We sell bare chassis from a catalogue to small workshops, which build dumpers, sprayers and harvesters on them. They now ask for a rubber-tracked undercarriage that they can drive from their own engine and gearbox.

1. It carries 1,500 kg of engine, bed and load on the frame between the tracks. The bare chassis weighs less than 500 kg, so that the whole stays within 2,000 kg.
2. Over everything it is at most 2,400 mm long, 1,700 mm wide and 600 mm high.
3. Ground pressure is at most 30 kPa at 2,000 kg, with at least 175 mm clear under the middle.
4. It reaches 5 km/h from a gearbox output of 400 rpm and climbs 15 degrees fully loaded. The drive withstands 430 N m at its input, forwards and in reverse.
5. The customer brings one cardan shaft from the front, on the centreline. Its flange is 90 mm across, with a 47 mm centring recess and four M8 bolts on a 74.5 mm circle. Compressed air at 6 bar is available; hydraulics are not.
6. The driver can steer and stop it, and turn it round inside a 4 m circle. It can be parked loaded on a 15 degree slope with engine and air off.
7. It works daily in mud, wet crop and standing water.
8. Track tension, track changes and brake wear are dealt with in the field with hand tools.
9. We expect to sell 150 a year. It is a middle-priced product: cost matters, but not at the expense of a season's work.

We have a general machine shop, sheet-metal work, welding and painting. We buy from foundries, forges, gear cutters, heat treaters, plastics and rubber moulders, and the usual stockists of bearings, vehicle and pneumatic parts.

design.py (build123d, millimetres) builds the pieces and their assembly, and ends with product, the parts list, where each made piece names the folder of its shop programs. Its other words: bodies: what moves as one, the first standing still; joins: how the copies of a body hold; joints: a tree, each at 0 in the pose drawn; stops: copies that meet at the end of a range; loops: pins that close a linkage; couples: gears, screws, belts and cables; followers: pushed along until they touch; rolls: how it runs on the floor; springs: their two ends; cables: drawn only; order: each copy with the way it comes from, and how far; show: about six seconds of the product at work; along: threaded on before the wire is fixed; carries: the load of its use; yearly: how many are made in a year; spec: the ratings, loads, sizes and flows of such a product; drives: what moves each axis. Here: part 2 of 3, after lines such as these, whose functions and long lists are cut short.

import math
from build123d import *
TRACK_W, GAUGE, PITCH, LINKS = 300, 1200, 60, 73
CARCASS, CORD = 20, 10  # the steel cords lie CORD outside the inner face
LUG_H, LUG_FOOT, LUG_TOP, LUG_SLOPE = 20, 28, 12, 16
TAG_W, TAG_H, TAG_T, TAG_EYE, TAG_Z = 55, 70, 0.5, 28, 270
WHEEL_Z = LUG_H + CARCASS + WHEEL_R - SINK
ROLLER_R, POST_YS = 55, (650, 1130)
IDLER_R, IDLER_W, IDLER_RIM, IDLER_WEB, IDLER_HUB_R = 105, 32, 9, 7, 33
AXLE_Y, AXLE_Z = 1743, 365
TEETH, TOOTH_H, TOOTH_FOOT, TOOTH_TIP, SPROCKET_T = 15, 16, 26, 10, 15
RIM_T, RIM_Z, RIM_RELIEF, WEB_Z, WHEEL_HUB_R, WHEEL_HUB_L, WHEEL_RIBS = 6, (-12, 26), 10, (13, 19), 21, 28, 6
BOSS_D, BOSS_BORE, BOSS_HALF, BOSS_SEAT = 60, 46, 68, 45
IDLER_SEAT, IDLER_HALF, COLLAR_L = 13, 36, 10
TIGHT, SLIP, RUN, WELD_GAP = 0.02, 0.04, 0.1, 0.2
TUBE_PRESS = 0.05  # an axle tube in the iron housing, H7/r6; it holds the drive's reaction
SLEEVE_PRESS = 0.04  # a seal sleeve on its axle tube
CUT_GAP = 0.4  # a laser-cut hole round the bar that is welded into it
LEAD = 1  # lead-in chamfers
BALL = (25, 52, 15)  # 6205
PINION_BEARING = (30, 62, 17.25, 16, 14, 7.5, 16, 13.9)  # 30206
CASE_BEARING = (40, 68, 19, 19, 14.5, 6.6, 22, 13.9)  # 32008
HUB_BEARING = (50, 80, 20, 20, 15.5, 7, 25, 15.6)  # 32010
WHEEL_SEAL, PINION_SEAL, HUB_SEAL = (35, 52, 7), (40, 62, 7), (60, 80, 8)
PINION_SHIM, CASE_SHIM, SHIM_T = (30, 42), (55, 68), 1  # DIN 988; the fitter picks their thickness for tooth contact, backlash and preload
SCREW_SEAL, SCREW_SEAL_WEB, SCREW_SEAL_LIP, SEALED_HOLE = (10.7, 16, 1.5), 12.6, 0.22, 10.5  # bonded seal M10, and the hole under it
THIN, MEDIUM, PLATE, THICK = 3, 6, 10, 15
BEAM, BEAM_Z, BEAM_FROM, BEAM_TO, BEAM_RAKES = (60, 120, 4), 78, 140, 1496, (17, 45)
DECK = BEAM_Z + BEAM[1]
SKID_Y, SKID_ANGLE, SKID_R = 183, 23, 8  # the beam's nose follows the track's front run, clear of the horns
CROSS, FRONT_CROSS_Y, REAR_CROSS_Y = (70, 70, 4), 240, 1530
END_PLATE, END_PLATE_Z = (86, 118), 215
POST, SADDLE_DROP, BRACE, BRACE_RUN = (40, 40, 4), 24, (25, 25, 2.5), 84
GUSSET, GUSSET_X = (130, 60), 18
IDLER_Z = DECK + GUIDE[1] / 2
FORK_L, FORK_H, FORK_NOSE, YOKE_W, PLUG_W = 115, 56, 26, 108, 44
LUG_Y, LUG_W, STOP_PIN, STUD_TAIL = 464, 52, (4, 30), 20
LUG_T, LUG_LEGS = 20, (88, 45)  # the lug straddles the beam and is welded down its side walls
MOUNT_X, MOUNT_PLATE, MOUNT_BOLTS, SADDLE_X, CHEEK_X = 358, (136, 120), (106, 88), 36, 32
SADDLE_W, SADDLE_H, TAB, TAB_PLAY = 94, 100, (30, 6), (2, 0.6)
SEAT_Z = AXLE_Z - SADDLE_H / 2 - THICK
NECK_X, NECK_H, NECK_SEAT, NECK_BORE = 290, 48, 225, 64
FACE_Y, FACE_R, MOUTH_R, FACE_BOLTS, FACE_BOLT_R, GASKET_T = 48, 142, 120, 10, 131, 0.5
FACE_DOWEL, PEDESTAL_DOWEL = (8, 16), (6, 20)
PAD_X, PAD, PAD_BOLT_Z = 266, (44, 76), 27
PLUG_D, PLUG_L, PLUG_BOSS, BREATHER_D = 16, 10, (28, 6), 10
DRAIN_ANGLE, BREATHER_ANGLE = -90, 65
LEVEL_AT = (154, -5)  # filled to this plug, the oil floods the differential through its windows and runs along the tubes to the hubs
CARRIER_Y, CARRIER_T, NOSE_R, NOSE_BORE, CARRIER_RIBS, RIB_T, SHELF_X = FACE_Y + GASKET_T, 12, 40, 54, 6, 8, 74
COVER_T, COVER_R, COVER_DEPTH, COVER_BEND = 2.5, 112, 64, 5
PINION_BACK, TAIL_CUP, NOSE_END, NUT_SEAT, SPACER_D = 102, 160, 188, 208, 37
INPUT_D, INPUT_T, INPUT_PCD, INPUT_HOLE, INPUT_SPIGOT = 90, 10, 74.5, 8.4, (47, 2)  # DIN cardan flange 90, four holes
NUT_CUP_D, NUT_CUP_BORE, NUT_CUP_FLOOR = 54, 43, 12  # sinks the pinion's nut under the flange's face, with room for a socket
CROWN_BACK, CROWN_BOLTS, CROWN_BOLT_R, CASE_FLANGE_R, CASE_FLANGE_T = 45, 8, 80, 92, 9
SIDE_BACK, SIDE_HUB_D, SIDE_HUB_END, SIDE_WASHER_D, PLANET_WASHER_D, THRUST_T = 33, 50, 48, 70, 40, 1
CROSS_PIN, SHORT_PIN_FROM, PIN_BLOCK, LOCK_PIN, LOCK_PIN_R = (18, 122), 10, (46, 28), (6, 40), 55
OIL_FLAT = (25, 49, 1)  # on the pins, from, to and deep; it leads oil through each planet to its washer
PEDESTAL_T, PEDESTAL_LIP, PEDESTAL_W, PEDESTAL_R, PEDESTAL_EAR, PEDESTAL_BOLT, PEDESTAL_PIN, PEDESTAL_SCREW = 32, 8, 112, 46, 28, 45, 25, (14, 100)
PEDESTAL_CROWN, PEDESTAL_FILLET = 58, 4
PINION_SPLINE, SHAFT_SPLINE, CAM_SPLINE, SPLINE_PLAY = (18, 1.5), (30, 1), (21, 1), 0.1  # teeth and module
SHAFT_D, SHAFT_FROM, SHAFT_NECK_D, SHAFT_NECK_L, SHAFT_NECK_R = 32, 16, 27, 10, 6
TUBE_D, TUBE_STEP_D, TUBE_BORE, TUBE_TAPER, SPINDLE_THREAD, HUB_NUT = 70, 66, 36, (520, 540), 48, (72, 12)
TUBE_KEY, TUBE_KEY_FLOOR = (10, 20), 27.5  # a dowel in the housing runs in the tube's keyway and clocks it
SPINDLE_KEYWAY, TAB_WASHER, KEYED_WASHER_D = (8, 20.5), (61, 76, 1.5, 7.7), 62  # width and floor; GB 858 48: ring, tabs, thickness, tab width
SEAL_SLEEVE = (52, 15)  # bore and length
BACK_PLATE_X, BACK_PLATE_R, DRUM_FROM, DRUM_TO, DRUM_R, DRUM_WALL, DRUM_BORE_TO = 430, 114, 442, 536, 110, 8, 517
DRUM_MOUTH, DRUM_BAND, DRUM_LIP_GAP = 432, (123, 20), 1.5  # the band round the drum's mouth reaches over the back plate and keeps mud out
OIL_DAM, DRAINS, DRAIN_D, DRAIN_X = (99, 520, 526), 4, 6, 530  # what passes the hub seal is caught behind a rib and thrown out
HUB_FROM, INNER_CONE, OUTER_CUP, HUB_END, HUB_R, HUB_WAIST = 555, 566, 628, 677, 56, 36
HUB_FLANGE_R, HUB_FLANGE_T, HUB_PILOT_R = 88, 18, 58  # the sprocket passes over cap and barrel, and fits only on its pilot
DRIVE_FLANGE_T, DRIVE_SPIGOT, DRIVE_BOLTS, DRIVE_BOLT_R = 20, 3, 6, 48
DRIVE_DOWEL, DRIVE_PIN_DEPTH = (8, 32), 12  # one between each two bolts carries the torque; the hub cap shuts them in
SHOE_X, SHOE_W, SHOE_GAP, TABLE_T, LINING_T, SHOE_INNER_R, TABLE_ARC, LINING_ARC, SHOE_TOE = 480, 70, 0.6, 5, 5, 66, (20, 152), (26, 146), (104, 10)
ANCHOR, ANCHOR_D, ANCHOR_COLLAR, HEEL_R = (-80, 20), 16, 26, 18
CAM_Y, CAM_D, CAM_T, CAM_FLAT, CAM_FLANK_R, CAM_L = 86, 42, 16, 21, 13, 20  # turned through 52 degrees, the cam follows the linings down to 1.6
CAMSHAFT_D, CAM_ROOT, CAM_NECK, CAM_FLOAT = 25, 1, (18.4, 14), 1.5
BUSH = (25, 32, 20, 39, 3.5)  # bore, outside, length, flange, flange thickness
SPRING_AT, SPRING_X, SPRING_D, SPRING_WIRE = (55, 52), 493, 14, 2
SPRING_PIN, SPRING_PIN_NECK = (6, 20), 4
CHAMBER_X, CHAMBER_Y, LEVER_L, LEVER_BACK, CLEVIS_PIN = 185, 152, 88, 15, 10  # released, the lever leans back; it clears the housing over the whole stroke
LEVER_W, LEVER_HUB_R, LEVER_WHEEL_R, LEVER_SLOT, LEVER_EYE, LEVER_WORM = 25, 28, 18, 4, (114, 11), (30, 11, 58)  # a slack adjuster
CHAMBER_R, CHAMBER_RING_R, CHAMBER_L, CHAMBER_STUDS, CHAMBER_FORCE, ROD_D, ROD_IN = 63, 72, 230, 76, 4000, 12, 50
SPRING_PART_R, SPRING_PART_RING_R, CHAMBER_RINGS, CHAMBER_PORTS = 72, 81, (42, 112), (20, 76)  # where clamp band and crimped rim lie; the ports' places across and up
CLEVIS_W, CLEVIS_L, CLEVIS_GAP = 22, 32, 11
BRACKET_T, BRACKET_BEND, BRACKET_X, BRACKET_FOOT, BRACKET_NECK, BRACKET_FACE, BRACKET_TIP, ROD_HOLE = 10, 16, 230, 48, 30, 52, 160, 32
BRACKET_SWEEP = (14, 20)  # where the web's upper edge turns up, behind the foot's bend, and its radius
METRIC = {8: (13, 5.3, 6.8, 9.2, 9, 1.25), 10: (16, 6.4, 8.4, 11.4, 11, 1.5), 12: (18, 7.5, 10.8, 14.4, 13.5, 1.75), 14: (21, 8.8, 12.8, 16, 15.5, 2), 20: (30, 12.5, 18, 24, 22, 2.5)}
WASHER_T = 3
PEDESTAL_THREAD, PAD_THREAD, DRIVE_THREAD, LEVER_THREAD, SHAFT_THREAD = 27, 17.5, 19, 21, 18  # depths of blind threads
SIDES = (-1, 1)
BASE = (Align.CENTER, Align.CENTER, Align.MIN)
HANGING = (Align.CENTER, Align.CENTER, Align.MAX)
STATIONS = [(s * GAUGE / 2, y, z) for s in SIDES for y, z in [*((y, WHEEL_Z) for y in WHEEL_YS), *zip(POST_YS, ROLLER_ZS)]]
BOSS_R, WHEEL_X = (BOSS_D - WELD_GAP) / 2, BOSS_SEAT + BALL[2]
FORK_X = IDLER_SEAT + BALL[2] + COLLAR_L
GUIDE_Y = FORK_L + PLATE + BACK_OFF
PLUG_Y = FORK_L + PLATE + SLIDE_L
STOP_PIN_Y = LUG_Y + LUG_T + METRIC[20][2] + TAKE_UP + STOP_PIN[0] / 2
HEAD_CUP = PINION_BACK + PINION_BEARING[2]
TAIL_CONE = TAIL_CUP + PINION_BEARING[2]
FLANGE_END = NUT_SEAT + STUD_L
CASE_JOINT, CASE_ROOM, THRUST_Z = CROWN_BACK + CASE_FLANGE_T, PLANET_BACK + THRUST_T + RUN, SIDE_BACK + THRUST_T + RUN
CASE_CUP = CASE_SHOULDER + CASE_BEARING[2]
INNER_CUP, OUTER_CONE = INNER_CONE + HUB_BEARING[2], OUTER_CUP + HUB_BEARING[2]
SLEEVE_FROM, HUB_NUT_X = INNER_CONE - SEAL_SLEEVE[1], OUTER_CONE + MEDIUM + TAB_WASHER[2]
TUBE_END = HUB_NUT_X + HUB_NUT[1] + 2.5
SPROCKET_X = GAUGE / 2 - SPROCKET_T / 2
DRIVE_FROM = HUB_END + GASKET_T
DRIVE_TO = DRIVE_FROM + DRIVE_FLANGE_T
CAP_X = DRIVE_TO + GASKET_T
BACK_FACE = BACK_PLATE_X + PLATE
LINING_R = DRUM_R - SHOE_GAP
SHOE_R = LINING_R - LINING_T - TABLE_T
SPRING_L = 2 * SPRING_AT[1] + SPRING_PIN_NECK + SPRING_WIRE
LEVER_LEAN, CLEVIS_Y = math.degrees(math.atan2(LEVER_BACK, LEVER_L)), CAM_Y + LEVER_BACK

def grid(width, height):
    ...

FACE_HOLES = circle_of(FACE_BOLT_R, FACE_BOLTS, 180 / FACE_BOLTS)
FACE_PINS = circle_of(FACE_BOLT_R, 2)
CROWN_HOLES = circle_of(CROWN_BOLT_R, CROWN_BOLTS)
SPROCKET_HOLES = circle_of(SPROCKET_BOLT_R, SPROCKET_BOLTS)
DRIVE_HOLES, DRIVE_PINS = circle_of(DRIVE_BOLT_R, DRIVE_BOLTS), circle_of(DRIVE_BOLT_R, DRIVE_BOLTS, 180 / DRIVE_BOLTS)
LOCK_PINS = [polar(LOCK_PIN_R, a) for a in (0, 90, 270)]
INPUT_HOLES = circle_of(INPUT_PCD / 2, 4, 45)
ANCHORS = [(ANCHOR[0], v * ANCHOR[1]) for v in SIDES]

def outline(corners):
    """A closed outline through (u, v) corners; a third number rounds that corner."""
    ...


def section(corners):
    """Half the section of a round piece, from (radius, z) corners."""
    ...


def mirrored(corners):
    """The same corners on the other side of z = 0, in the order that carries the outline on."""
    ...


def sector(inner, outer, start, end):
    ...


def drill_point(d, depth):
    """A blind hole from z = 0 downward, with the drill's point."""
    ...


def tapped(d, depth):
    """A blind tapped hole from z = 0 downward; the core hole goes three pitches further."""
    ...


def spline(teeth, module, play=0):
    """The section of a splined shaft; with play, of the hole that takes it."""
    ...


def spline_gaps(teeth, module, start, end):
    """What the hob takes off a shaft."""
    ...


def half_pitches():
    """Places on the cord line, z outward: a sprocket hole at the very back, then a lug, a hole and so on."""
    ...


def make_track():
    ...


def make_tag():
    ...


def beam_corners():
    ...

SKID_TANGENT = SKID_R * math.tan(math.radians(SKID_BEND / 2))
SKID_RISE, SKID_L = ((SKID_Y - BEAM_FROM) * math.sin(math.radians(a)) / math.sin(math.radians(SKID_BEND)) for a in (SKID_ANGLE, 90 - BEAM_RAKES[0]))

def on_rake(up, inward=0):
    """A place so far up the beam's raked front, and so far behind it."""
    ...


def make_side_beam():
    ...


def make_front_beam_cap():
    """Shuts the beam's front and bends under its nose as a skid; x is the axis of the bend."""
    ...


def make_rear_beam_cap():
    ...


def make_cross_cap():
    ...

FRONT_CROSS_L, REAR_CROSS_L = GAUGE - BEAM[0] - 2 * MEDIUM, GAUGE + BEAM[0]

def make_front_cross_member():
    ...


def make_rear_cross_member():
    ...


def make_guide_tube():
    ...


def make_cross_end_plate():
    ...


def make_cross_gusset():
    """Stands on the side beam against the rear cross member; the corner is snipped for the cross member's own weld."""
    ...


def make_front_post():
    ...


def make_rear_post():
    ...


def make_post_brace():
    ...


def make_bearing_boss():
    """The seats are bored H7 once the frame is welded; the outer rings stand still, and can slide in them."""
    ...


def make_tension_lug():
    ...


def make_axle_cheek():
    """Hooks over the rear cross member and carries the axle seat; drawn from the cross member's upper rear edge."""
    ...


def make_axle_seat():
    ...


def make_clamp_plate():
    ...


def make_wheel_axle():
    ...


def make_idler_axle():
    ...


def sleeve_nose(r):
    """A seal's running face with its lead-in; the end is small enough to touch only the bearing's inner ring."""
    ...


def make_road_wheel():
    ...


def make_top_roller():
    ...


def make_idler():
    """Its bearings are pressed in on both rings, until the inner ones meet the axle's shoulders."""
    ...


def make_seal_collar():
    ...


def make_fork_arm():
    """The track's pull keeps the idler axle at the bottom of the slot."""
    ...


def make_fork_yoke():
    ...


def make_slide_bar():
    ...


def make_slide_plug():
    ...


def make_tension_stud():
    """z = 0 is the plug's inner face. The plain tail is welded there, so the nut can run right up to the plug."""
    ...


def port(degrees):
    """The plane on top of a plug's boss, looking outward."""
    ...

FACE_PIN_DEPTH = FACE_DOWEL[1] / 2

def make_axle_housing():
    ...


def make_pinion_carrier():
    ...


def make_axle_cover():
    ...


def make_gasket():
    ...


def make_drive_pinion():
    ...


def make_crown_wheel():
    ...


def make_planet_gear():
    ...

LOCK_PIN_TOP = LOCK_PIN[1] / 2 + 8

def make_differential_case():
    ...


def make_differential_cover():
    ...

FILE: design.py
def planet_pin(start, seats):
    """Runs from start to the outside of the case; seats are the ends that carry a planet."""
    r, (near, far, deep) = (CROSS_PIN[0] - TIGHT) / 2, OIL_FLAT
    with BuildPart() as pin:
        with Locations((0, 0, start)):
            Cylinder(r, CROSS_PIN[1] / 2 - start, align=BASE)
        chamfer(pin.edges().filter_by(GeomType.CIRCLE), 0.5)
        for u in SIDES:
            for v in seats:
                flat = [(u * (r - deep), v * near, deep), (u * 2 * r, v * near), (u * 2 * r, v * far), (u * (r - deep), v * far, deep)]
                extrude(section(flat), amount=r, both=True, mode=Mode.SUBTRACT)
        with Locations((0, 0, LOCK_PIN_R)):
            Cylinder((LOCK_PIN[0] + 0.2) / 2, 2 * CROSS_PIN[0], rotation=(0, 90, 0), mode=Mode.SUBTRACT)
    return pin.part


def make_cross_pin():
    return planet_pin(-CROSS_PIN[1] / 2, SIDES)


def make_short_pin():
    return planet_pin(SHORT_PIN_FROM, (1,))


def make_pin_block():
    """Sits on the cross pin and carries the inner ends of the short pins."""
    with BuildPart() as block:
        Cylinder(PIN_BLOCK[0] / 2, PIN_BLOCK[1])
        chamfer(block.edges().filter_by(GeomType.CIRCLE), LEAD)
        with PolarLocations(0, 2, 0, 180):
            Cylinder((CROSS_PIN[0] + TIGHT) / 2, 2 * PIN_BLOCK[0], rotation=(0, 90, 0), mode=Mode.SUBTRACT)
    return block.part


def pedestal_outline():
    half = [(-CARRIER_Y, PEDESTAL_W / 2), (PEDESTAL_EAR, PEDESTAL_W / 2), (PEDESTAL_EAR, PEDESTAL_CROWN / 2, PEDESTAL_FILLET), (PEDESTAL_R, PEDESTAL_CROWN / 2)]
    return outline(mirrored(half)[::-1] + half[::-1])


PEDESTAL_BORE = CASE_BEARING[1] - 8


def make_bearing_pedestal():
    """z = 0 is the bearing's shoulder; the foot looks toward -x."""
    foot = Plane((-CARRIER_Y, 0, PEDESTAL_T / 2 - PEDESTAL_LIP), x_dir=(0, 1, 0), z_dir=(-1, 0, 0))
    with BuildPart() as pedestal:
        extrude(Plane.XY.offset(-PEDESTAL_LIP) * pedestal_outline(), amount=PEDESTAL_T)
        Cylinder((CASE_BEARING[1] - TIGHT) / 2, PEDESTAL_T, align=BASE, mode=Mode.SUBTRACT)
        chamfer(pedestal.faces().sort_by(Axis.Z)[-1].inner_wires()[0].edges(), 0.5)
        Hole(PEDESTAL_BORE / 2)
        for v in SIDES:
            with Locations(foot.location * Pos(v * PEDESTAL_BOLT, 0)):
                Hole(METRIC[PEDESTAL_SCREW[0]][4] / 2)
            with Locations(foot.location * Pos(v * PEDESTAL_PIN, 0)):
                add(drill_point(PEDESTAL_DOWEL[0] + TIGHT, PEDESTAL_DOWEL[1] / 2 + 1), mode=Mode.SUBTRACT)
    return pedestal.part


SPACER_FROM = PINION_BACK + PINION_BEARING[3]
SPACER_L = TAIL_CONE - PINION_BEARING[3] - SHIM_T - SPACER_FROM  # the shim behind it is picked for the preload
SPACER_BORE = PINION_BEARING[0] + RUN


def make_pinion_spacer():
    with BuildPart() as spacer:
        Cylinder(SPACER_D / 2, SPACER_L, align=BASE)
        Hole(SPACER_BORE / 2)
        chamfer(spacer.edges().filter_by(GeomType.CIRCLE), 0.3)
    return spacer.part


def input_flange_outside():
    """From the bearing outward: seal land, cup, disc."""
    r, cup, floor, disc = PINION_SEAL[0] / 2, NUT_CUP_D / 2, NUT_SEAT - NUT_CUP_FLOOR, FLANGE_END - INPUT_T
    return [*[(u, TAIL_CONE + z) for u, z in sleeve_nose(r)], (r, floor - 2), (r + 2, floor), (cup - LEAD, floor), (cup, floor + LEAD), (cup, disc - 2), (cup + 2, disc),
            (INPUT_D / 2 - 0.5, disc), (INPUT_D / 2, disc + 0.5)]


def input_flange_face():
    """From the spigot's end out to the rim."""
    r, end = (INPUT_SPIGOT[0] - TIGHT) / 2, FLANGE_END + INPUT_SPIGOT[1]
    return [(r - 0.5, end), (r, end - 0.5), (r, FLANGE_END), (INPUT_D / 2 - 0.5, FLANGE_END), (INPUT_D / 2, FLANGE_END - 0.5)]


def make_input_flange():
    face = input_flange_face()
    with BuildPart() as flange:
        revolve(section([(0, TAIL_CONE), *input_flange_outside(), *reversed(face), (NUT_CUP_BORE / 2, face[0][1]), (NUT_CUP_BORE / 2, NUT_SEAT), (0, NUT_SEAT)]), Axis.Z)
        extrude(spline(*PINION_SPLINE, SPLINE_PLAY), amount=FLANGE_END, both=True, mode=Mode.SUBTRACT)
        with Locations(*[(x, y, FLANGE_END) for x, y in INPUT_HOLES]):
            Hole(INPUT_HOLE / 2)
    return flange.part


SHAFT_TO = CAP_X  # a screw through the hub cap holds it there, clear of the pin block
SHAFT_RUN_OUT = math.sqrt(SHAFT_NECK_R**2 - (SHAFT_NECK_R - (SHAFT_D - SHAFT_NECK_D) / 2) ** 2)
SPLINES = [(SHAFT_FROM, SIDE_HUB_END + SHAFT_RUN_OUT), (HUB_END - DRIVE_SPIGOT - SHAFT_RUN_OUT, SHAFT_TO)]
SHAFT_NECKS = [SPLINES[0][1] + SHAFT_NECK_L / 2, SPLINES[1][0] - SHAFT_NECK_L / 2]


def make_half_shaft():
    r = SHAFT_D / 2
    with BuildPart() as shaft:
        with BuildSketch(Plane.XZ):
            add(outline([(0, SHAFT_FROM), (r - 2, SHAFT_FROM), (r, SHAFT_FROM + 2), (r, SHAFT_TO - 2), (r - 2, SHAFT_TO), (0, SHAFT_TO)]))
            with Locations(*[(SHAFT_NECK_D / 2 + SHAFT_NECK_R, z) for z in SHAFT_NECKS]):  # the hob runs out into round-ended necks, just under the splines' roots
                SlotCenterToCenter(SHAFT_NECK_L, 2 * SHAFT_NECK_R, rotation=90, mode=Mode.SUBTRACT)
        revolve(axis=Axis.Z)
        for start, end in SPLINES:
            add(spline_gaps(*SHAFT_SPLINE, start, end), mode=Mode.SUBTRACT)
        with Locations((0, 0, SHAFT_TO)):
            add(tapped(10, SHAFT_THREAD), mode=Mode.SUBTRACT)
    return shaft.part


# ---------------------------------------------------------------- axle tubes and hubs (x points rearward)

def tube_inner_end():
    seat = (NECK_BORE + TUBE_PRESS) / 2
    return [(seat - LEAD, NECK_SEAT + 1), (seat, NECK_SEAT + 4), (seat, NECK_X), (TUBE_D / 2, NECK_X)]


def spindle():
    """From the tube's end inward: thread and relief, bearing seats, the seal sleeve's seat, the back plate's shoulder."""
    thread, seat, sleeve, land, step = SPINDLE_THREAD / 2, (HUB_BEARING[0] - TIGHT) / 2, (SEAL_SLEEVE[0] + SLEEVE_PRESS) / 2, HUB_SEAL[0] / 2, TUBE_STEP_D / 2
    return [(thread - 1.2, TUBE_END), (thread, TUBE_END - 1.2), (thread, OUTER_CONE + 1), (thread - 1.1, OUTER_CONE + 1), (thread - 1.1, OUTER_CONE - 2), (seat - 0.5, OUTER_CONE - 2), (seat, OUTER_CONE - 3),
            (seat, INNER_CONE - 0.5), (sleeve, INNER_CONE - 3), (sleeve, SLEEVE_FROM), (land, SLEEVE_FROM), (land, TUBE_TAPER[1]), (step, TUBE_TAPER[0]), (step, BACK_PLATE_X), (TUBE_D / 2, BACK_PLATE_X)]


KEYWAYS = [(TUBE_KEY[0] + SLIP, TUBE_KEY_FLOOR, NECK_SEAT - 10, PAD_X + 1), (*SPINDLE_KEYWAY, OUTER_CONE, TUBE_END + 10)]  # width, floor, from, to


def make_axle_tube():
    """The welding fixture clocks saddles and back plate from the inner keyway."""
    with BuildPart() as tube:
        revolve(section([(TUBE_BORE / 2, NECK_SEAT + 1), *tube_inner_end(), *reversed(spindle()), (TUBE_BORE / 2, TUBE_END)]), Axis.Z)
        for width, floor, start, end in KEYWAYS:
            with BuildSketch(Plane.YZ.offset(floor)):
                with Locations((0, (start + end) / 2)):
                    SlotCenterToCenter(end - start, width, rotation=90)
            extrude(amount=TUBE_D, mode=Mode.SUBTRACT)
    return tube.part


def make_seal_sleeve():
    """z = 0 is the end that the bearing lies against."""
    (bore, length), r = SEAL_SLEEVE, HUB_SEAL[0] / 2
    with BuildPart() as sleeve:
        revolve(section([(bore / 2, 0), *sleeve_nose(r), (r, length), (bore / 2 + 0.5, length), (bore / 2, length - 0.5)]), Axis.Z)
    return sleeve.part


def keyed_hole():
    """A washer's hole on the spindle, with a tongue in the keyway."""
    with BuildSketch(mode=Mode.PRIVATE) as sketch:
        Circle((SPINDLE_THREAD + 0.5) / 2)
        with Locations((SPINDLE_KEYWAY[1] + 0.25, 0)):
            Rectangle(SPINDLE_THREAD, TAB_WASHER[3], align=(Align.MIN, Align.CENTER), mode=Mode.SUBTRACT)
    return sketch.sketch


def make_keyed_washer():
    """Keeps the creep of the bearing's inner ring from the nut."""
    with BuildPart() as washer:
        Cylinder(KEYED_WASHER_D / 2, MEDIUM, align=BASE)
        extrude(keyed_hole(), amount=MEDIUM, mode=Mode.SUBTRACT)
    return washer.part


def make_axle_saddle():
    with BuildPart() as saddle:
        with BuildSketch():
            RectangleRounded(SADDLE_W, SADDLE_H, 5)
            with Locations((0, -SADDLE_H / 2)):
                RectangleRounded(TAB[0], 2 * TAB[1], 2)
        extrude(amount=PLATE)
        Hole((TUBE_D + CUT_GAP) / 2)
    return saddle.part


def make_back_plate():
    with BuildPart() as plate:
        Cylinder(BACK_PLATE_R, PLATE, align=BASE)
        Hole((TUBE_STEP_D + CUT_GAP) / 2)
        with Locations((CAM_Y, 0)):
            Hole((BUSH[1] - TIGHT) / 2)
        with Locations(*ANCHORS):
            Hole(ANCHOR_D / 2)
    return plate.part


def hub_bore():
    """From the hub's outer end inward: two bearing seats and the seal's."""
    r = (HUB_BEARING[1] - TIGHT) / 2
    return [(r + 0.5, HUB_END), (r, HUB_END - 0.5), (r, OUTER_CUP), (HUB_WAIST, OUTER_CUP), (HUB_WAIST, INNER_CUP), (r, INNER_CUP), (r, HUB_FROM + 0.5), (r + 0.5, HUB_FROM)]


def hub_room():
    """The cast inside, from the end of the barrel over the oil dam to the end of the braking face."""
    web, (dam_r, near, far) = SPROCKET_X - HUB_FLANGE_T, OIL_DAM
    return [(HUB_R - 6, HUB_FROM), (HUB_R - 5, web, 4), (HUB_FLANGE_R - 4, web, 4), (DRUM_R - 5, DRUM_TO - 1, 4), (DRUM_R - 5, far, 2),
            (dam_r, far, 2), (dam_r, near, 2), (DRUM_R - 3, near, 2), (DRUM_R - 3, DRUM_BORE_TO)]


def hub_skin():
    outer, (band, wide) = DRUM_R + DRUM_WALL, DRUM_BAND
    return [(band, DRUM_MOUTH), (band - 0.5, DRUM_MOUTH + wide, 2), (outer + 1, DRUM_MOUTH + wide + 2, 3), (outer - 1.5, DRUM_TO, 15), (HUB_FLANGE_R + 3, SPROCKET_X)]


def drum_bore():
    """From the mouth inward: the lip over the back plate, then the braking face."""
    lip = BACK_PLATE_R + DRUM_LIP_GAP
    return [(lip, DRUM_MOUTH), (lip, DRUM_FROM), (DRUM_R + LEAD, DRUM_FROM), (DRUM_R, DRUM_FROM + LEAD), (DRUM_R, DRUM_BORE_TO)]


def hub_barrel():
    """From the outer end to the sprocket's pilot and flange."""
    pilot, seat = HUB_PILOT_R - SLIP / 2, SPROCKET_X + SPROCKET_T
    return [(HUB_R - LEAD, HUB_END), (HUB_R, HUB_END - LEAD), (HUB_R, seat + 4), (pilot, seat), (pilot, SPROCKET_X)]


def make_brake_hub():
    with BuildPart() as hub:
        revolve(section([*hub_skin(), *reversed(hub_barrel()), *hub_bore(), *hub_room(), *reversed(drum_bore())]), Axis.Z)
        with Locations(*[(x, y, SPROCKET_X) for x, y in SPROCKET_HOLES]):
            Cylinder(6, HUB_FLANGE_T + 2, align=HANGING, mode=Mode.SUBTRACT)  # M12 through
        with Locations(*[(x, y, HUB_END) for x, y in DRIVE_HOLES]):
            add(tapped(8, DRIVE_THREAD), mode=Mode.SUBTRACT)
        with Locations(*[(x, y, HUB_END) for x, y in DRIVE_PINS]):
            add(drill_point(DRIVE_DOWEL[0], DRIVE_PIN_DEPTH + 0.5), mode=Mode.SUBTRACT)
        with Locations((0, 0, DRAIN_X)):
            with PolarLocations(DRUM_R + DRUM_WALL / 2, DRAINS):
                Cylinder(DRAIN_D / 2, 3 * DRUM_WALL, rotation=(0, 90, 0), mode=Mode.SUBTRACT)
    return hub.part


def drive_flange_outside():
    spigot = (HUB_BEARING[1] - TIGHT - SLIP) / 2
    return [(spigot - 0.5, HUB_END - DRIVE_SPIGOT), (spigot, HUB_END - DRIVE_SPIGOT + 0.5), (spigot, DRIVE_FROM), (HUB_R - 0.5, DRIVE_FROM), (HUB_R, DRIVE_FROM + 0.5), (HUB_R, DRIVE_TO - 0.5), (HUB_R - 0.5, DRIVE_TO)]


def make_drive_flange():
    with BuildPart() as flange:
        revolve(section([(0, HUB_END - DRIVE_SPIGOT), *drive_flange_outside(), (0, DRIVE_TO)]), Axis.Z)
        extrude(spline(*SHAFT_SPLINE, SPLINE_PLAY), amount=DRIVE_TO, both=True, mode=Mode.SUBTRACT)
        with Locations(*[(x, y, DRIVE_TO) for x, y in DRIVE_HOLES]):
            Hole(METRIC[8][4] / 2)
        with Locations(*[(x, y, DRIVE_TO) for x, y in DRIVE_PINS]):
            Hole((DRIVE_DOWEL[0] + SLIP) / 2)
    return flange.part


def make_hub_cap():
    with BuildPart() as cap:
        Cylinder(HUB_R, THIN, align=BASE)
        Hole(SEALED_HOLE / 2)  # for the half shaft's screw
        with Locations(*DRIVE_HOLES):
            Hole(METRIC[8][4] / 2)
    return cap.part


def make_hub_gasket():
    with BuildPart() as gasket:
        with BuildSketch():
            Circle(HUB_R)
            Circle((HUB_BEARING[1] + CUT_GAP) / 2, mode=Mode.SUBTRACT)
            with Locations(*DRIVE_HOLES):
                Circle(METRIC[8][4] / 2, mode=Mode.SUBTRACT)
            with Locations(*DRIVE_PINS):
                Circle((DRIVE_DOWEL[0] + 0.5) / 2, mode=Mode.SUBTRACT)
        extrude(amount=GASKET_T)
    return gasket.part


# ---------------------------------------------------------------- brakes

LINK_X = SHOE_X + PLATE / 2 + 0.2
CLIP_X = LINK_X + MEDIUM + 0.2
E_CLIPS = {12: (23, 1.3), 8: (16, 1)}  # DIN 6799: groove, outside, thickness


def anchor_pin_corners():
    pin, collar, web, clip_t = (ANCHOR_D - RUN) / 2, ANCHOR_COLLAR / 2, SHOE_X - PLATE / 2 - 0.1, E_CLIPS[12][1] + 0.05
    return [(pin - 0.5, BACK_PLATE_X + 2), (pin, BACK_PLATE_X + 2.5), (pin, BACK_FACE), (collar, BACK_FACE), (collar, web), (pin, web),
            (pin, CLIP_X), (6, CLIP_X), (6, CLIP_X + clip_t), (pin, CLIP_X + clip_t), (pin, CLIP_X + 4), (pin - LEAD, CLIP_X + 5)]


def make_anchor_pin():
    corners = anchor_pin_corners()
    with BuildPart() as pin:
        revolve(section([(0, corners[0][1]), *corners, (0, corners[-1][1])]), Axis.Z)
    return pin.part


def make_anchor_link():
    """Ties the free ends of the two anchor pins."""
    with BuildPart() as link:
        with BuildSketch():
            SlotCenterToCenter(2 * ANCHOR[1], 2 * HEEL_R, rotation=90)
        extrude(amount=MEDIUM)
        with Locations(*[(0, y) for _, y in ANCHORS]):
            Hole(ANCHOR_D / 2)
    return link.part


def make_shoe_web():
    heel = math.degrees(math.atan2(ANCHOR[1], ANCHOR[0]))
    with BuildPart() as web:
        with BuildSketch():
            add(sector(SHOE_INNER_R, SHOE_R, 0, heel))
            with Locations(ANCHOR):
                Circle(HEEL_R)
            add(outline([(CAM_Y, 0), (SHOE_TOE[0], 0), (SHOE_TOE[0], CAM_T / 2 + SHOE_TOE[1], 6), (CAM_Y, CAM_T / 2 + 2 * SHOE_TOE[1])]))
            with Locations((DRUM_R, 0)):
                Rectangle(2 * DRUM_R, CAM_T, mode=Mode.SUBTRACT)  # the toe lies on the cam
        extrude(amount=PLATE / 2, both=True)
        with Locations(ANCHOR):
            Hole(ANCHOR_D / 2)
        with Locations(SPRING_AT):
            Hole(SPRING_PIN[0] / 2)
    return web.part


def make_shoe_table():
    with BuildPart() as table:
        extrude(sector(SHOE_R, SHOE_R + TABLE_T, *TABLE_ARC), amount=SHOE_W / 2, both=True)
    return table.part


def make_brake_lining():
    with BuildPart() as lining:
        extrude(sector(SHOE_R + TABLE_T, LINING_R, *LINING_ARC), amount=SHOE_W / 2, both=True)
    return lining.part


def make_return_spring():
    with BuildPart() as spring:
        Cylinder(SPRING_D / 2, SPRING_L, align=BASE)
        Hole(SPRING_D / 2 - SPRING_WIRE)
        with Locations(*[(0, 0, SPRING_L / 2 + v * SPRING_AT[1]) for v in SIDES]):
            Cylinder((SPRING_PIN[0] + RUN) / 2, 2 * SPRING_D, rotation=(90, 0, 0), mode=Mode.SUBTRACT)
    return spring.part


LEVER_X, LEVER_SPACER_X = CHAMBER_X - LEVER_W / 2, CHAMBER_X + LEVER_W / 2
CAM_SHOULDER, CAM_SPLINE_D = BRACKET_X - BUSH[4] - CAM_FLOAT, (CAM_SPLINE[0] + 2) * CAM_SPLINE[1]
LEVER_SPACER_L = CAM_SHOULDER - LEVER_SPACER_X
CAM_FROM, CAM_END = LEVER_X - 0.2, SHOE_X + CAM_L / 2  # lever and spacer lie between a shoulder and a washer on the shaft's end, so its bolt clamps neither bush


def camshaft_corners():
    r, end, neck, collar, run_out = (CAMSHAFT_D - RUN) / 2, CAM_SPLINE_D / 2, CAM_NECK[0] / 2, BACK_FACE + BUSH[4] + 0.1, LEVER_SPACER_X + CAM_NECK[1]
    return [(end - LEAD, CAM_FROM), (end, CAM_FROM + LEAD), (end, LEVER_SPACER_X), (neck, LEVER_SPACER_X), (neck, run_out), (end, run_out + 5), (end, CAM_SHOULDER),
            (r - 0.3, CAM_SHOULDER), (r, CAM_SHOULDER + 0.3), (r, collar), (CAM_D / 2, collar), (CAM_D / 2, CAM_END)]


def cam_outline():
    """Two flats that run on into arcs; the leverage stays even as the linings wear. The bar's own round cuts off the tips."""
    flat, side = CAM_FLAT / 2, CAM_T / 2
    tip = flat + math.sqrt(CAM_FLANK_R**2 - (CAM_FLANK_R - side) ** 2)
    with BuildSketch(mode=Mode.PRIVATE) as sketch:
        with BuildLine():
            for v in SIDES:
                Line((-flat, v * side), (flat, v * side))
                for u in SIDES:
                    TangentArc((u * flat, v * side), (u * tip, 0), tangent=(u, 0))
        make_face()
        fillet([v for v in sketch.vertices() if abs(v.Y) < 1], 2)
    return sketch.sketch


def make_brake_camshaft():
    with BuildPart() as milled:
        with BuildSketch(Plane.XY.offset(CAM_END)):
            Circle(CAM_D)
            add(cam_outline(), mode=Mode.SUBTRACT)
        extrude(amount=-CAM_L)
        fillet(milled.faces().sort_by(Axis.Z)[0].inner_wires()[0].edges(), CAM_ROOT)
    with BuildPart() as shaft:
        revolve(section([(0, CAM_FROM), *camshaft_corners(), (0, CAM_END)]), Axis.Z)
        add(milled.part, mode=Mode.SUBTRACT)
        add(spline_gaps(*CAM_SPLINE, CAM_FROM, LEVER_SPACER_X), mode=Mode.SUBTRACT)
        with Locations(Location((0, 0, CAM_FROM), (180, 0, 0))):
            add(tapped(10, LEVER_THREAD), mode=Mode.SUBTRACT)
    return shaft.part


def make_lever_spacer():
    with BuildPart() as spacer:
        Cylinder(BUSH[1] / 2, LEVER_SPACER_L, align=BASE)
        Hole((CAM_SPLINE_D + RUN) / 2)
    return spacer.part


def make_brake_lever():
    """The body of a slack adjuster. Its worm turns the camshaft on as the linings wear."""
    (eye_at, eye_r), (worm_at, worm_r, worm_l), root = LEVER_EYE, LEVER_WORM, LEVER_HUB_R - 6
    with BuildPart() as lever:
        with BuildSketch():
            add(outline([(-root, 0), (root, 0), (eye_r, eye_at), (-eye_r, eye_at)]))
            with Locations((0, eye_at)):
                Circle(eye_r)
                Circle(CLEVIS_PIN / 2, mode=Mode.SUBTRACT)  # the adjuster's second eye stays free
            with Locations((0, LEVER_L + LEVER_SLOT / 2)):
                SlotCenterToCenter(LEVER_SLOT, CLEVIS_PIN + CUT_GAP, rotation=90, mode=Mode.SUBTRACT)
        extrude(amount=PLATE / 2, both=True)
        Cylinder(LEVER_HUB_R, LEVER_W - 1)
        with Locations(Plane((0, -worm_at, 0), x_dir=(0, 1, 0), z_dir=(1, 0, 0))):
            Cylinder(worm_r, worm_l)
            with Locations((0, 0, worm_l / 2)):
                add(hexagon(12, 12))
        Cylinder(LEVER_WHEEL_R + RUN / 2, LEVER_W, mode=Mode.SUBTRACT)
    return lever.part


def make_lever_wheel():
    """The slack adjuster's worm wheel; its teeth lie inside the body."""
    with BuildPart() as wheel:
        Cylinder(LEVER_WHEEL_R, LEVER_W)
        extrude(spline(*CAM_SPLINE, SPLINE_PLAY), amount=LEVER_W, both=True, mode=Mode.SUBTRACT)
    return wheel.part


BRACKET_BENDS = (FACE_Y + BRACKET_T + BRACKET_BEND, CHAMBER_Y - BRACKET_T - BRACKET_BEND)  # where the web's flat begins and ends
BRACKET_HEEL, BRACKET_TOP = PAD_X + PAD[0] / 2, LEVER_L + BRACKET_NECK
BRACKET_HOLES = [(PAD_X, v * PAD_BOLT_Z) for v in SIDES]  # their bolts are tightened with the camshaft in both bushes
CHAMBER_HOLES = [(CHAMBER_X, LEVER_L + v * CHAMBER_STUDS / 2) for v in SIDES]


def bracket_foot():
    """The flat that is bolted to the housing, as (x, z)."""
    root = BRACKET_X + BRACKET_T + BRACKET_BEND
    return [(root, -BRACKET_FOOT), (BRACKET_HEEL, -BRACKET_FOOT, 6), (BRACKET_HEEL, BRACKET_FOOT, 6), (root, BRACKET_FOOT)]


def bracket_web():
    """The flat between the two bends, as (y, z)."""
    (near, far), (run, radius) = BRACKET_BENDS, BRACKET_SWEEP
    return [(near, -BRACKET_FOOT), (far, -BRACKET_FOOT), (far, BRACKET_TOP), (far - 12, BRACKET_TOP, 12), (near + run, BRACKET_FOOT, radius), (near, BRACKET_FOOT)]


def bracket_face():
    """The flat that carries the chamber, as (x, z). It runs down to the foot's level, so that the web bends and doesn't twist."""
    root, low, high = BRACKET_X - BRACKET_BEND, LEVER_L - BRACKET_FACE, LEVER_L + BRACKET_FACE
    return [(root, BRACKET_TOP), (root - 5, BRACKET_TOP, 3), (CHAMBER_X + 16, high, 12), (BRACKET_TIP, high, 22), (BRACKET_TIP, low, 22), (root - 10, -BRACKET_FOOT, 12), (root, -BRACKET_FOOT)]


def make_right_chamber_bracket():
    t, r, (near, far) = BRACKET_T, BRACKET_BEND, BRACKET_BENDS
    with BuildPart() as bracket:
        extrude(Plane.XZ.offset(-FACE_Y) * outline(bracket_foot()), amount=t, dir=(0, 1, 0))
        extrude(Pos(BRACKET_X + t + r, near) * sector(r, r + t, 180, 270), amount=BRACKET_FOOT, both=True)
        extrude(Plane.YZ.offset(BRACKET_X) * outline(bracket_web()), amount=t, dir=(1, 0, 0))
        extrude(Pos(BRACKET_X - r, far, -BRACKET_FOOT) * sector(r, r + t, 0, 90), amount=BRACKET_FOOT + BRACKET_TOP, dir=(0, 0, 1))
        extrude(Plane.XZ.offset(-CHAMBER_Y) * outline(bracket_face()), amount=t, dir=(0, -1, 0))
        with BuildSketch(Plane.XZ):
            with Locations(*BRACKET_HOLES, *CHAMBER_HOLES):
                Circle(METRIC[10][4] / 2)
            with Locations((CHAMBER_X, LEVER_L)):
                Circle(ROD_HOLE / 2)
        extrude(amount=-2 * CHAMBER_Y, mode=Mode.SUBTRACT)
        with Locations(Plane((BRACKET_X, CAM_Y, 0), z_dir=(1, 0, 0))):
            Cylinder((BUSH[1] - TIGHT) / 2, 4 * t, mode=Mode.SUBTRACT)
    return bracket.part


def make_left_chamber_bracket():
    with BuildPart() as bracket:
        add(mirror(make_right_chamber_bracket(), Plane.YZ, mode=Mode.PRIVATE))
    return bracket.part


CHAMBER_STUD_L = 24


def make_brake_chamber():
    """The diaphragm's part with its clamp band, and behind it the spring part, crimped shut; z = 0 is the mounting face."""
    r, ring, back, rim, (middle, crimp) = CHAMBER_R, CHAMBER_RING_R, SPRING_PART_R, SPRING_PART_RING_R, CHAMBER_RINGS
    with BuildPart() as chamber:
        revolve(section([(0, 0), (r - 3, 0, 4), (r + 1, middle - 8), (ring, middle - 5, 2), (ring, middle + 5, 2), (r + 1, middle + 8),
                         (back + 1, crimp - 8), (rim, crimp - 5, 2), (rim, crimp + 5, 2), (back + 1, crimp + 8), (back - 8, CHAMBER_L, 14), (0, CHAMBER_L)]), Axis.Z)
        with Locations((0, ring + 4, middle)):
            Box(16, 14, 10)  # the band's ears and their bolt
            Cylinder(3, 32, rotation=(0, 90, 0))
        with Locations(*[Plane((u * CHAMBER_PORTS[0], -CHAMBER_PORTS[1], (middle + crimp) / 2), x_dir=(1, 0, 0), z_dir=(0, -1, 0)) for u in SIDES]):
            Cylinder(13, 22, align=HANGING)  # air ports, M16 x 1.5, for steering and for the spring part
            Cylinder(8, 14, align=HANGING, mode=Mode.SUBTRACT)
        with Locations((0, -CHAMBER_STUDS / 2), (0, CHAMBER_STUDS / 2)):
            Cylinder(5, CHAMBER_STUD_L, align=HANGING)
        Cylinder((ROD_D + RUN) / 2, ROD_IN, align=BASE, mode=Mode.SUBTRACT)
    return chamber.part


def make_push_rod():
    pin = CLEVIS_Y - CHAMBER_Y
    with BuildPart() as rod:
        with BuildSketch(Plane.YZ):
            add(outline([(-10, pin - 12, 8), (10, pin - 12, 8), (10, pin + CLEVIS_L), (-10, pin + CLEVIS_L)]))
            with Locations((0, pin)):
                Circle(CLEVIS_PIN / 2, mode=Mode.SUBTRACT)
        extrude(amount=CLEVIS_W / 2, both=True)
        with Locations((0, 0, pin)):
            Box(CLEVIS_GAP, 40, 40, mode=Mode.SUBTRACT)
        with Locations((0, 0, pin + CLEVIS_L)):
            Cylinder(ROD_D / 2, ROD_IN - pin - CLEVIS_L, align=BASE)
    return rod.part


# ---------------------------------------------------------------- standard parts

def ring(bore, outside, width):
    with BuildPart() as part:
        Cylinder(outside / 2, width, align=BASE)
        Hole(bore / 2)
    return part.part

def hexagon(flats, height):
    with BuildPart(mode=Mode.PRIVATE) as part:
        with BuildSketch():
            RegularPolygon(flats / 2, 6, major_radius=False)
        extrude(amount=height)
        edge = 0.06 * flats
        revolve(section([(0, 0), (flats / 2, 0), (0.6 * flats, edge), (0.6 * flats, height - edge), (flats / 2, height), (0, height)]), Axis.Z, mode=Mode.INTERSECT)
    return part.part


def hex_bolt(d, length):
    with BuildPart() as bolt:
        Cylinder(d / 2, length, align=HANGING)
        chamfer(bolt.edges().sort_by(Axis.Z)[0], 0.6)
        add(hexagon(*METRIC[d][:2]))
    return bolt.part


def hex_nut(d, locking=False):
    flats, _, height, overall = METRIC[d][:4]
    with BuildPart() as nut:
        add(hexagon(flats, height))
        if locking:
            with Locations((0, 0, height)):
                Cone(0.47 * flats, 0.4 * flats, overall - height, align=BASE)
        Hole(d / 2)
    return nut.part


def make_pedestal_screw():
    d, length = PEDESTAL_SCREW
    with BuildPart() as screw:
        Cylinder(d / 2, length, align=HANGING)
        Cylinder(0.75 * d, d, align=BASE)
        with BuildSketch(Plane.XY.offset(d)):
            RegularPolygon(6, 6, major_radius=False)
        extrude(amount=-d / 2, mode=Mode.SUBTRACT)
    return screw.part


def dowel(d, length):
    with BuildPart() as pin:
        Cylinder(d / 2, length, align=BASE)
        chamfer(pin.edges().filter_by(GeomType.CIRCLE), 0.4)
    return pin.part


def open_ring(bore, outside, thickness, gap):
    """An E-clip or a spring pin."""
    with BuildPart() as clip:
        add(ring(bore, outside, thickness))
        Box(outside, gap, 2 * thickness, align=(Align.MIN, Align.CENTER, Align.CENTER), mode=Mode.SUBTRACT)
    return clip.part


def taper_rings(bore, outside, overall, inner, outer, roller, count, angle):
    """Outer ring, and inner ring with rollers and cage, of a taper roller bearing; z = 0 is the outer ring's back."""
    pitch, middle, long = (bore + outside) / 4, overall - 0.53 * inner, 0.68 * inner
    half = math.atan(roller / 2 * math.sin(math.radians(angle - 1.7)) / pitch)  # the roller's own taper
    lean = math.radians(angle) - half
    slant, apex = pitch / math.sin(lean), middle - pitch / math.tan(lean)
    cup_r, cone_r = (lambda z: (z - apex) * math.tan(lean + half) + 0.04), (lambda z: (z - apex) * math.tan(lean - half) + 0.05)
    with BuildPart() as cup:
        revolve(section([(cup_r(0), 0), (outside / 2, 0, 1), (outside / 2, outer), (cup_r(outer), outer)]), Axis.Z)
    front, low, high = overall - inner, middle - long / 2, middle + long / 2
    small, large = cone_r(low) + 0.12 * roller, cone_r(high) + 0.35 * roller
    cage = [(pitch + across * roller + v * 0.41 * inner * math.tan(lean), middle + v * 0.41 * inner) for across, v in ((0.08, -1), (0.2, -1), (0.2, 1), (0.08, 1))]
    with BuildPart() as cone:
        revolve(section(cage), Axis.Z)
        with Locations(*[Rot(0, 0, 360 * k / count) * Pos(0, 0, apex) * Rot(0, math.degrees(lean), 0) * Pos(0, 0, slant) for k in range(count)]):
            Cone((slant - long / 2) * math.tan(half), (slant + long / 2) * math.tan(half), long)
        revolve(section([(bore / 2, front), (small, front), (small, low), (cone_r(low), low), (cone_r(high), high), (large, high), (large, overall), (bore / 2, overall, 1)]), Axis.Z)
    return cup.part, cone.part


def shaft_seal(d, outside, width):
    """The air side lies on z = 0."""
    r, rim = d / 2, outside / 2
    with BuildPart() as seal:
        revolve(section([(r, 0.3), (r + 1.5, 0), (rim - 0.5, 0), (rim, 0.7), (rim, width - 0.7), (rim - 0.5, width), (rim - 2.2, width), (rim - 2.2, 2), (r + 2.2, 2),
                         (r + 2.6, width - 0.4), (r + 1.4, width - 0.4), (r, 0.72 * width), (r + 1.3, 2), (r, 0.8)]), Axis.Z)
    return seal.part


def make_screw_seal_lip():
    """As it is before the screw squeezes it."""
    r, web, t, lip = SCREW_SEAL[0] / 2, SCREW_SEAL_WEB / 2 - 0.01, SCREW_SEAL[2], SCREW_SEAL_LIP
    half = [(r, 0.3 * t), (r + (web - r) / 4, -lip), (r + (web - r) / 2, -lip), (web, 0)]
    with BuildPart() as seal:
        revolve(section(half + [(u, t - z) for u, z in reversed(half)]), Axis.Z)
    return seal.part


def shim(bore, outside):
    return ring(bore + RUN, outside - 2 * RUN, SHIM_T)


def make_hub_nut():
    with BuildPart() as nut:
        add(ring(SPINDLE_THREAD, *HUB_NUT))
        chamfer(nut.edges().filter_by(GeomType.CIRCLE).group_by(SortBy.RADIUS)[-1], 3)
        with PolarLocations(HUB_NUT[0] / 2, 4):
            Box(7, 8, 3 * HUB_NUT[1], mode=Mode.SUBTRACT)
    return nut.part


def make_tab_washer():
    """One of its six tabs is bent into a slot of the nut."""
    body, tabs, thickness, width = TAB_WASHER
    slot = HUB_NUT[0] / 2 - 3.4
    with BuildPart() as washer:
        with BuildSketch():
            Circle(body / 2)
            for degrees, reach in ((180, slot + thickness), *((a, tabs / 2 - 0.2) for a in (150, 210, 75, 105, 285))):
                Rectangle(reach, width, rotation=degrees, align=(Align.MIN, Align.CENTER))
            add(keyed_hole(), mode=Mode.SUBTRACT)
        extrude(amount=thickness)
        with Locations((-slot - thickness / 2, 0, 0)):
            Box(thickness, width, 6, align=BASE)
    return washer.part


def make_cam_bush():
    bore, outside, length, flange, thickness = BUSH
    with BuildPart() as bush:
        revolve(section([(bore / 2, thickness - length), (outside / 2 - 0.6, thickness - length), (outside / 2, thickness - length + 0.6), (outside / 2, 0), (flange / 2, 0), (flange / 2, thickness), (bore / 2, thickness)]), Axis.Z)
    return bush.part


def make_clevis_pin():
    r, groove = (CLEVIS_PIN - RUN) / 2, CLEVIS_W + 0.2
    with BuildPart() as pin:
        revolve(section([(0, -2), (7, -2), (7, 0), (r, 0), (r, groove), (4, groove), (4, groove + 1.05), (r, groove + 1.05), (r, groove + 2.5), (r - 0.5, groove + 3), (0, groove + 3)]), Axis.Z)
    return pin.part


def make_spring_anchor():
    """z = 0 is the middle of the neck that takes the spring's hook."""
    r, neck, half = SPRING_PIN[0] / 2, SPRING_PIN_NECK / 2, SPRING_WIRE / 2 + 0.2
    tip = half + 2
    with BuildPart() as pin:
        revolve(section([(0, tip - SPRING_PIN[1]), (r - 0.4, tip - SPRING_PIN[1]), (r, tip - SPRING_PIN[1] + 1), (r, -half), (neck, -half), (neck, half), (r, half), (r, tip, 0.8), (0, tip)]), Axis.Z)
    return pin.part


def make_oil_plug():
    with BuildPart() as plug:
        Cylinder(PLUG_D / 2, PLUG_L, align=HANGING)
        with BuildSketch():
            RegularPolygon(4, 6, major_radius=False)
        extrude(amount=-5, mode=Mode.SUBTRACT)
    return plug.part


def make_breather():
    with BuildPart() as breather:
        Cylinder(BREATHER_D / 2, 8, align=HANGING)
        add(hexagon(13, 5))
        revolve(section([(0, 5), (4, 5), (4, 8), (7, 8), (7, 15, 2), (0, 15)]), Axis.Z)
    return breather.part


def ball_ring(bore, outside, fitted):
    """A ring of the 6205; the edges of its fitted face (0 the bore, -1 the outside) are broken."""
    with BuildPart() as part:
        add(ring(bore, outside, BALL[2]))
        chamfer(part.edges().filter_by(GeomType.CIRCLE).group_by(SortBy.RADIUS)[fitted], 0.3)
    return part.part


def make_ball_inner_ring():
    return ball_ring(BALL[0], 33.6, 0)


def make_ball_outer_ring():
    return ball_ring(34.2, BALL[1], -1)


# ---------------------------------------------------------------- places

def across(x, y, z, way=1):
    """The piece's z points to the right (way 1) or left, its x rearward."""
    return Plane((x, y, z), x_dir=(0, 1, 0), z_dir=(way, 0, 0)).location


def along(x, y, z, way=1):
    """The piece's z points rearward (way 1) or forward, its x to the right."""
    return Plane((x, y, z), x_dir=(1, 0, 0), z_dir=(0, way, 0)).location


def on_axle(side, station=0, back=0, up=0):
    return across(side * station, AXLE_Y + back, AXLE_Z + up, side)


def beam_nose(side):
    y, z = on_rake(SKID_RISE + SKID_TANGENT, SKID_R)
    return Location((side * GAUGE / 2, y, BEAM_Z + BEAM[1] / 2 + z), (90 - BEAM_RAKES[0], 0, 0))


def beam_tail(side):
    low, high = (Vector(side * GAUGE / 2, y, BEAM_Z + BEAM[1] / 2 + z) for y, z in beam_corners()[1:3])
    return Plane((low + high) / 2, x_dir=(-1, 0, 0), z_dir=(high - low).cross(Vector(1, 0, 0))).location


FLIP = Location((0, 0, 0), (180, 0, 0))
TRACK_XS = [s * GAUGE / 2 for s in SIDES]
IDLERS = [(x, 0, IDLER_Z) for x in TRACK_XS]
CROSS_Z = DECK + CROSS[1] / 2
NOSE = along(0, AXLE_Y, AXLE_Z, -1)
TAIL = along(0, AXLE_Y, AXLE_Z, 1)
CASE = Plane((0, AXLE_Y, AXLE_Z), x_dir=(0, 0, 1), z_dir=(1, 0, 0)).location
CASE_BACK = Plane((0, AXLE_Y, AXLE_Z), x_dir=(0, -1, 0), z_dir=(-1, 0, 0)).location
PLANETS = [Pos(0, AXLE_Y, AXLE_Z), Pos(0, AXLE_Y, AXLE_Z) * FLIP, NOSE, TAIL]
LEVERS = [across(s * CHAMBER_X, AXLE_Y + CAM_Y, AXLE_Z) for s in SIDES]
SHOES = [across(s * SHOE_X, AXLE_Y, AXLE_Z, v) for s in SIDES for v in (1, -1)]
CHAMBERS = [Plane((s * CHAMBER_X, AXLE_Y + CHAMBER_Y, AXLE_Z + LEVER_L), x_dir=(1, 0, 0), z_dir=(0, 1, 0)).location for s in SIDES]
TAG_LUG = min(half_pitches()[1::2], key=lambda place: (place.position - Vector(0, -IDLER_R, TAG_Z)).length)
TAGS = [Pos(x, 0, 0) * TAG_LUG * Pos(0, 10, CARCASS - CORD + LUG_H) for x in TRACK_XS]


def ends(centres, reach):
    """Both ends of each axle, looking outward."""
    return [across(x + way * reach, y, z, way) for x, y, z in centres for way in SIDES]


if __name__ == "__main__":
    road = [s for s in STATIONS if s[2] == WHEEL_Z]
    top = [s for s in STATIONS if s[2] != WHEEL_Z]
    ball_places = ends(STATIONS, BOSS_SEAT) + ends(IDLERS, IDLER_SEAT)
    washer_places = ends(STATIONS, WHEEL_X + WHEEL_HUB_L) + ends(IDLERS, FORK_X + PLATE) + [NOSE * Pos(0, 0, NUT_SEAT)]
    pinion_places = [NOSE * Pos(0, 0, HEAD_CUP) * FLIP, NOSE * Pos(0, 0, TAIL_CUP)]
    case_places = [across(s * CASE_CUP, AXLE_Y, AXLE_Z, -s) for s in SIDES]
    hub_places = [place for s in SIDES for place in (on_axle(s, INNER_CUP) * FLIP, on_axle(s, OUTER_CUP))]
    mount_bolts = [(s * MOUNT_X + u, AXLE_Y + v) for s in SIDES for u, v in grid(*MOUNT_BOLTS)]
    pad_bolts = [TAIL * Pos(s * PAD_X, v * PAD_BOLT_Z, FACE_Y + BRACKET_T) for s in SIDES for v in SIDES]
    carrier_seats = [NOSE * Pos(x, y, CARRIER_Y + CARRIER_T) for x, y in FACE_HOLES]
    cover_seats = [TAIL * Pos(x, y, CARRIER_Y + COVER_T) for x, y in FACE_HOLES]
    cap_seats = [on_axle(s, CAP_X + THIN) for s in SIDES]
    on_seal = Pos(0, 0, SCREW_SEAL[2])
    pinion_cup, pinion_cone = taper_rings(*PINION_BEARING)
    case_cup, case_cone = taper_rings(*CASE_BEARING)
    hub_cup, hub_cone = taper_rings(*HUB_BEARING)

    def copies(piece, places):
        return [place * piece for place in places]

    assembly = Compound(children=[
        across(-REAR_CROSS_L / 2, REAR_CROSS_Y, CROSS_Z) * make_rear_cross_member(),  # Rear cross member-1
        across(-FRONT_CROSS_L / 2, FRONT_CROSS_Y, CROSS_Z) * make_front_cross_member(),  # Front cross member-1
        *copies(make_side_beam(), [Pos(x, 0, BEAM_Z + BEAM[1] / 2) for x in TRACK_XS]),  # Side beam
        *copies(make_front_beam_cap(), [beam_nose(s) for s in SIDES]),  # Front beam cap
        *copies(make_rear_beam_cap(), [beam_tail(s) for s in SIDES]),  # Rear beam cap
        *copies(make_cross_cap(), [Plane((s * REAR_CROSS_L / 2, REAR_CROSS_Y, CROSS_Z), x_dir=(0, s, 0), z_dir=(s, 0, 0)).location for s in SIDES]),  # Cross cap
        *copies(make_cross_end_plate(), [across(s * FRONT_CROSS_L / 2, FRONT_CROSS_Y, END_PLATE_Z, s) for s in SIDES]),  # Cross end plate
        *copies(make_cross_gusset(), [across(x + u * GUSSET_X, REAR_CROSS_Y - CROSS[0] / 2, DECK) for x in TRACK_XS for u in SIDES]),  # Cross gusset
        *copies(make_guide_tube(), [along(x, GUIDE_Y, IDLER_Z) for x in TRACK_XS]),  # Guide tube
        *copies(make_tension_lug(), [along(x, LUG_Y + LUG_T, IDLER_Z, -1) for x in TRACK_XS]),  # Tension lug
        *copies(make_front_post(), [Pos(x, POST_YS[0], DECK) for x in TRACK_XS]),  # Front post
        *copies(make_rear_post(), [Pos(x, POST_YS[1], DECK) for x in TRACK_XS]),  # Rear post
        *copies(make_post_brace(), [Location((x, y + way * (POST[1] + BRACE_RUN) / 2, DECK + BRACE_RUN / 2), (-45 * way, 0, 0)) for x in TRACK_XS for y, way in zip(POST_YS, (1, -1))]),  # Post brace
        *copies(make_bearing_boss(), [across(x, y, z, math.copysign(1, x)) for x, y, z in STATIONS]),  # Bearing boss
        *copies(make_axle_cheek(), [across(s * MOUNT_X + u * CHEEK_X - PLATE / 2, REAR_CROSS_Y + CROSS[0] / 2, DECK + CROSS[1]) for s in SIDES for u in SIDES]),  # Axle cheek
        *copies(make_axle_seat(), [Pos(s * MOUNT_X, AXLE_Y, SEAT_Z) for s in SIDES]),  # Axle seat
        *copies(make_clamp_plate(), [Pos(s * MOUNT_X, AXLE_Y, AXLE_Z + SADDLE_H / 2) for s in SIDES]),  # Clamp plate
        *copies(hex_bolt(12, 160), [Pos(x, y, SEAT_Z) * FLIP for x, y in mount_bolts]),  # Mount bolt
        *copies(hex_nut(12, locking=True), [Pos(x, y, AXLE_Z + SADDLE_H / 2 + THICK) for x, y in mount_bolts]),  # Mount nut
        *copies(make_track(), [Pos(x, 0, 0) for x in TRACK_XS]),  # Track
        *copies(make_tag(), TAGS),  # Shipping tag
        *copies(make_wheel_axle(), [across(*s) for s in STATIONS]),  # Wheel axle
        *copies(make_road_wheel(), ends(road, WHEEL_X)),  # Road wheel
        *copies(make_top_roller(), ends(top, WHEEL_X)),  # Top roller
        *copies(make_ball_inner_ring(), ball_places),  # Wheel bearing inner ring
        *copies(make_ball_outer_ring(), ball_places),  # Wheel bearing outer ring
        *copies(shaft_seal(*WHEEL_SEAL), [place * FLIP for place in ends(STATIONS, BOSS_HALF) + ends(IDLERS, IDLER_HALF)]),  # Wheel seal
        *copies(ring(21, 37, WASHER_T), washer_places),  # Axle washer
        *copies(hex_nut(20, locking=True), [place * Pos(0, 0, WASHER_T) for place in washer_places]),  # Axle nut
        *copies(make_idler(), [across(*c) for c in IDLERS]),  # Idler
        *copies(make_idler_axle(), [across(*c) for c in IDLERS]),  # Idler axle
        *copies(make_seal_collar(), [place * Pos(0, 0, BALL[2]) for place in ball_places]),  # Seal collar
        *copies(make_fork_arm(), ends(IDLERS, FORK_X)),  # Fork arm
        *copies(make_fork_yoke(), [along(x, FORK_L, IDLER_Z) for x in TRACK_XS]),  # Fork yoke
        *copies(make_slide_bar(), [along(x, FORK_L + PLATE, IDLER_Z) for x in TRACK_XS]),  # Slide bar
        *copies(make_slide_plug(), [along(x, PLUG_Y, IDLER_Z) for x in TRACK_XS]),  # Slide plug
        *copies(make_tension_stud(), [along(x, PLUG_Y, IDLER_Z) for x in TRACK_XS]),  # Tension stud
        *copies(hex_nut(20), [along(x, y, IDLER_Z, way) for x in TRACK_XS for y, way in ((LUG_Y, -1), (LUG_Y + LUG_T, 1))]),  # Tension nut
        *copies(open_ring(2.4, *STOP_PIN, 0.6), [across(x - STOP_PIN[1] / 2, STOP_PIN_Y, IDLER_Z) for x in TRACK_XS]),  # Stop pin
        NOSE * make_axle_housing(),  # Axle housing-1
        NOSE * Pos(0, 0, CARRIER_Y) * make_pinion_carrier(),  # Pinion carrier-1
        TAIL * Pos(0, 0, CARRIER_Y) * make_axle_cover(),  # Axle cover-1
        *copies(make_gasket(), [NOSE * Pos(0, 0, FACE_Y), TAIL * Pos(0, 0, FACE_Y)]),  # Gasket
        *copies(dowel(*FACE_DOWEL), [NOSE * Pos(x, y, FACE_Y - FACE_PIN_DEPTH) for x, y in FACE_PINS]),  # Carrier dowel
        *copies(ring(SCREW_SEAL_WEB, *SCREW_SEAL[1:]), carrier_seats + cover_seats + cap_seats),  # Screw seal ring
        *copies(make_screw_seal_lip(), carrier_seats + cover_seats + cap_seats),  # Screw seal lip
        *copies(hex_bolt(10, 30), [place * on_seal for place in carrier_seats]),  # Carrier bolt
        *copies(hex_bolt(10, 20), [place * on_seal for place in cover_seats]),  # Cover bolt
        *copies(make_oil_plug(), [NOSE * port(DRAIN_ANGLE).location, NOSE * Pos(*LEVEL_AT, -FACE_Y) * FLIP]),  # Oil plug
        NOSE * port(BREATHER_ANGLE).location * make_breather(),  # Breather-1
        NOSE * make_drive_pinion(),  # Drive pinion-1
        *copies(shim(*PINION_SHIM), [NOSE * Pos(0, 0, z) for z in (PINION_BACK - SHIM_T, SPACER_FROM + SPACER_L)]),  # Pinion shim
        *copies(pinion_cup, pinion_places),  # Pinion bearing outer ring
        *copies(pinion_cone, pinion_places),  # Pinion bearing inner ring
        NOSE * Pos(0, 0, SPACER_FROM) * make_pinion_spacer(),  # Pinion spacer-1
        NOSE * Pos(0, 0, NOSE_END) * FLIP * shaft_seal(*PINION_SEAL),  # Pinion seal-1
        NOSE * make_input_flange(),  # Input flange-1
        CASE_BACK * make_crown_wheel(),  # Crown wheel-1
        CASE * make_differential_case(),  # Differential case-1
        CASE_BACK * make_differential_cover(),  # Differential cover-1
        *copies(hex_bolt(10, 30), [CASE_BACK * Pos(x, y, CASE_JOINT + CASE_FLANGE_T) for x, y in CROWN_HOLES]),  # Crown bolt
        Pos(0, AXLE_Y, AXLE_Z) * make_cross_pin(),  # Cross pin-1
        *copies(make_short_pin(), PLANETS[2:]),  # Short pin
        CASE * make_pin_block(),  # Pin block-1
        *copies(open_ring(3.6, *LOCK_PIN, 0.8), [CASE * Pos(x, y, LOCK_PIN_TOP - LOCK_PIN[1]) for x, y in LOCK_PINS]),  # Lock pin
        *copies(make_planet_gear(), PLANETS),  # Planet gear
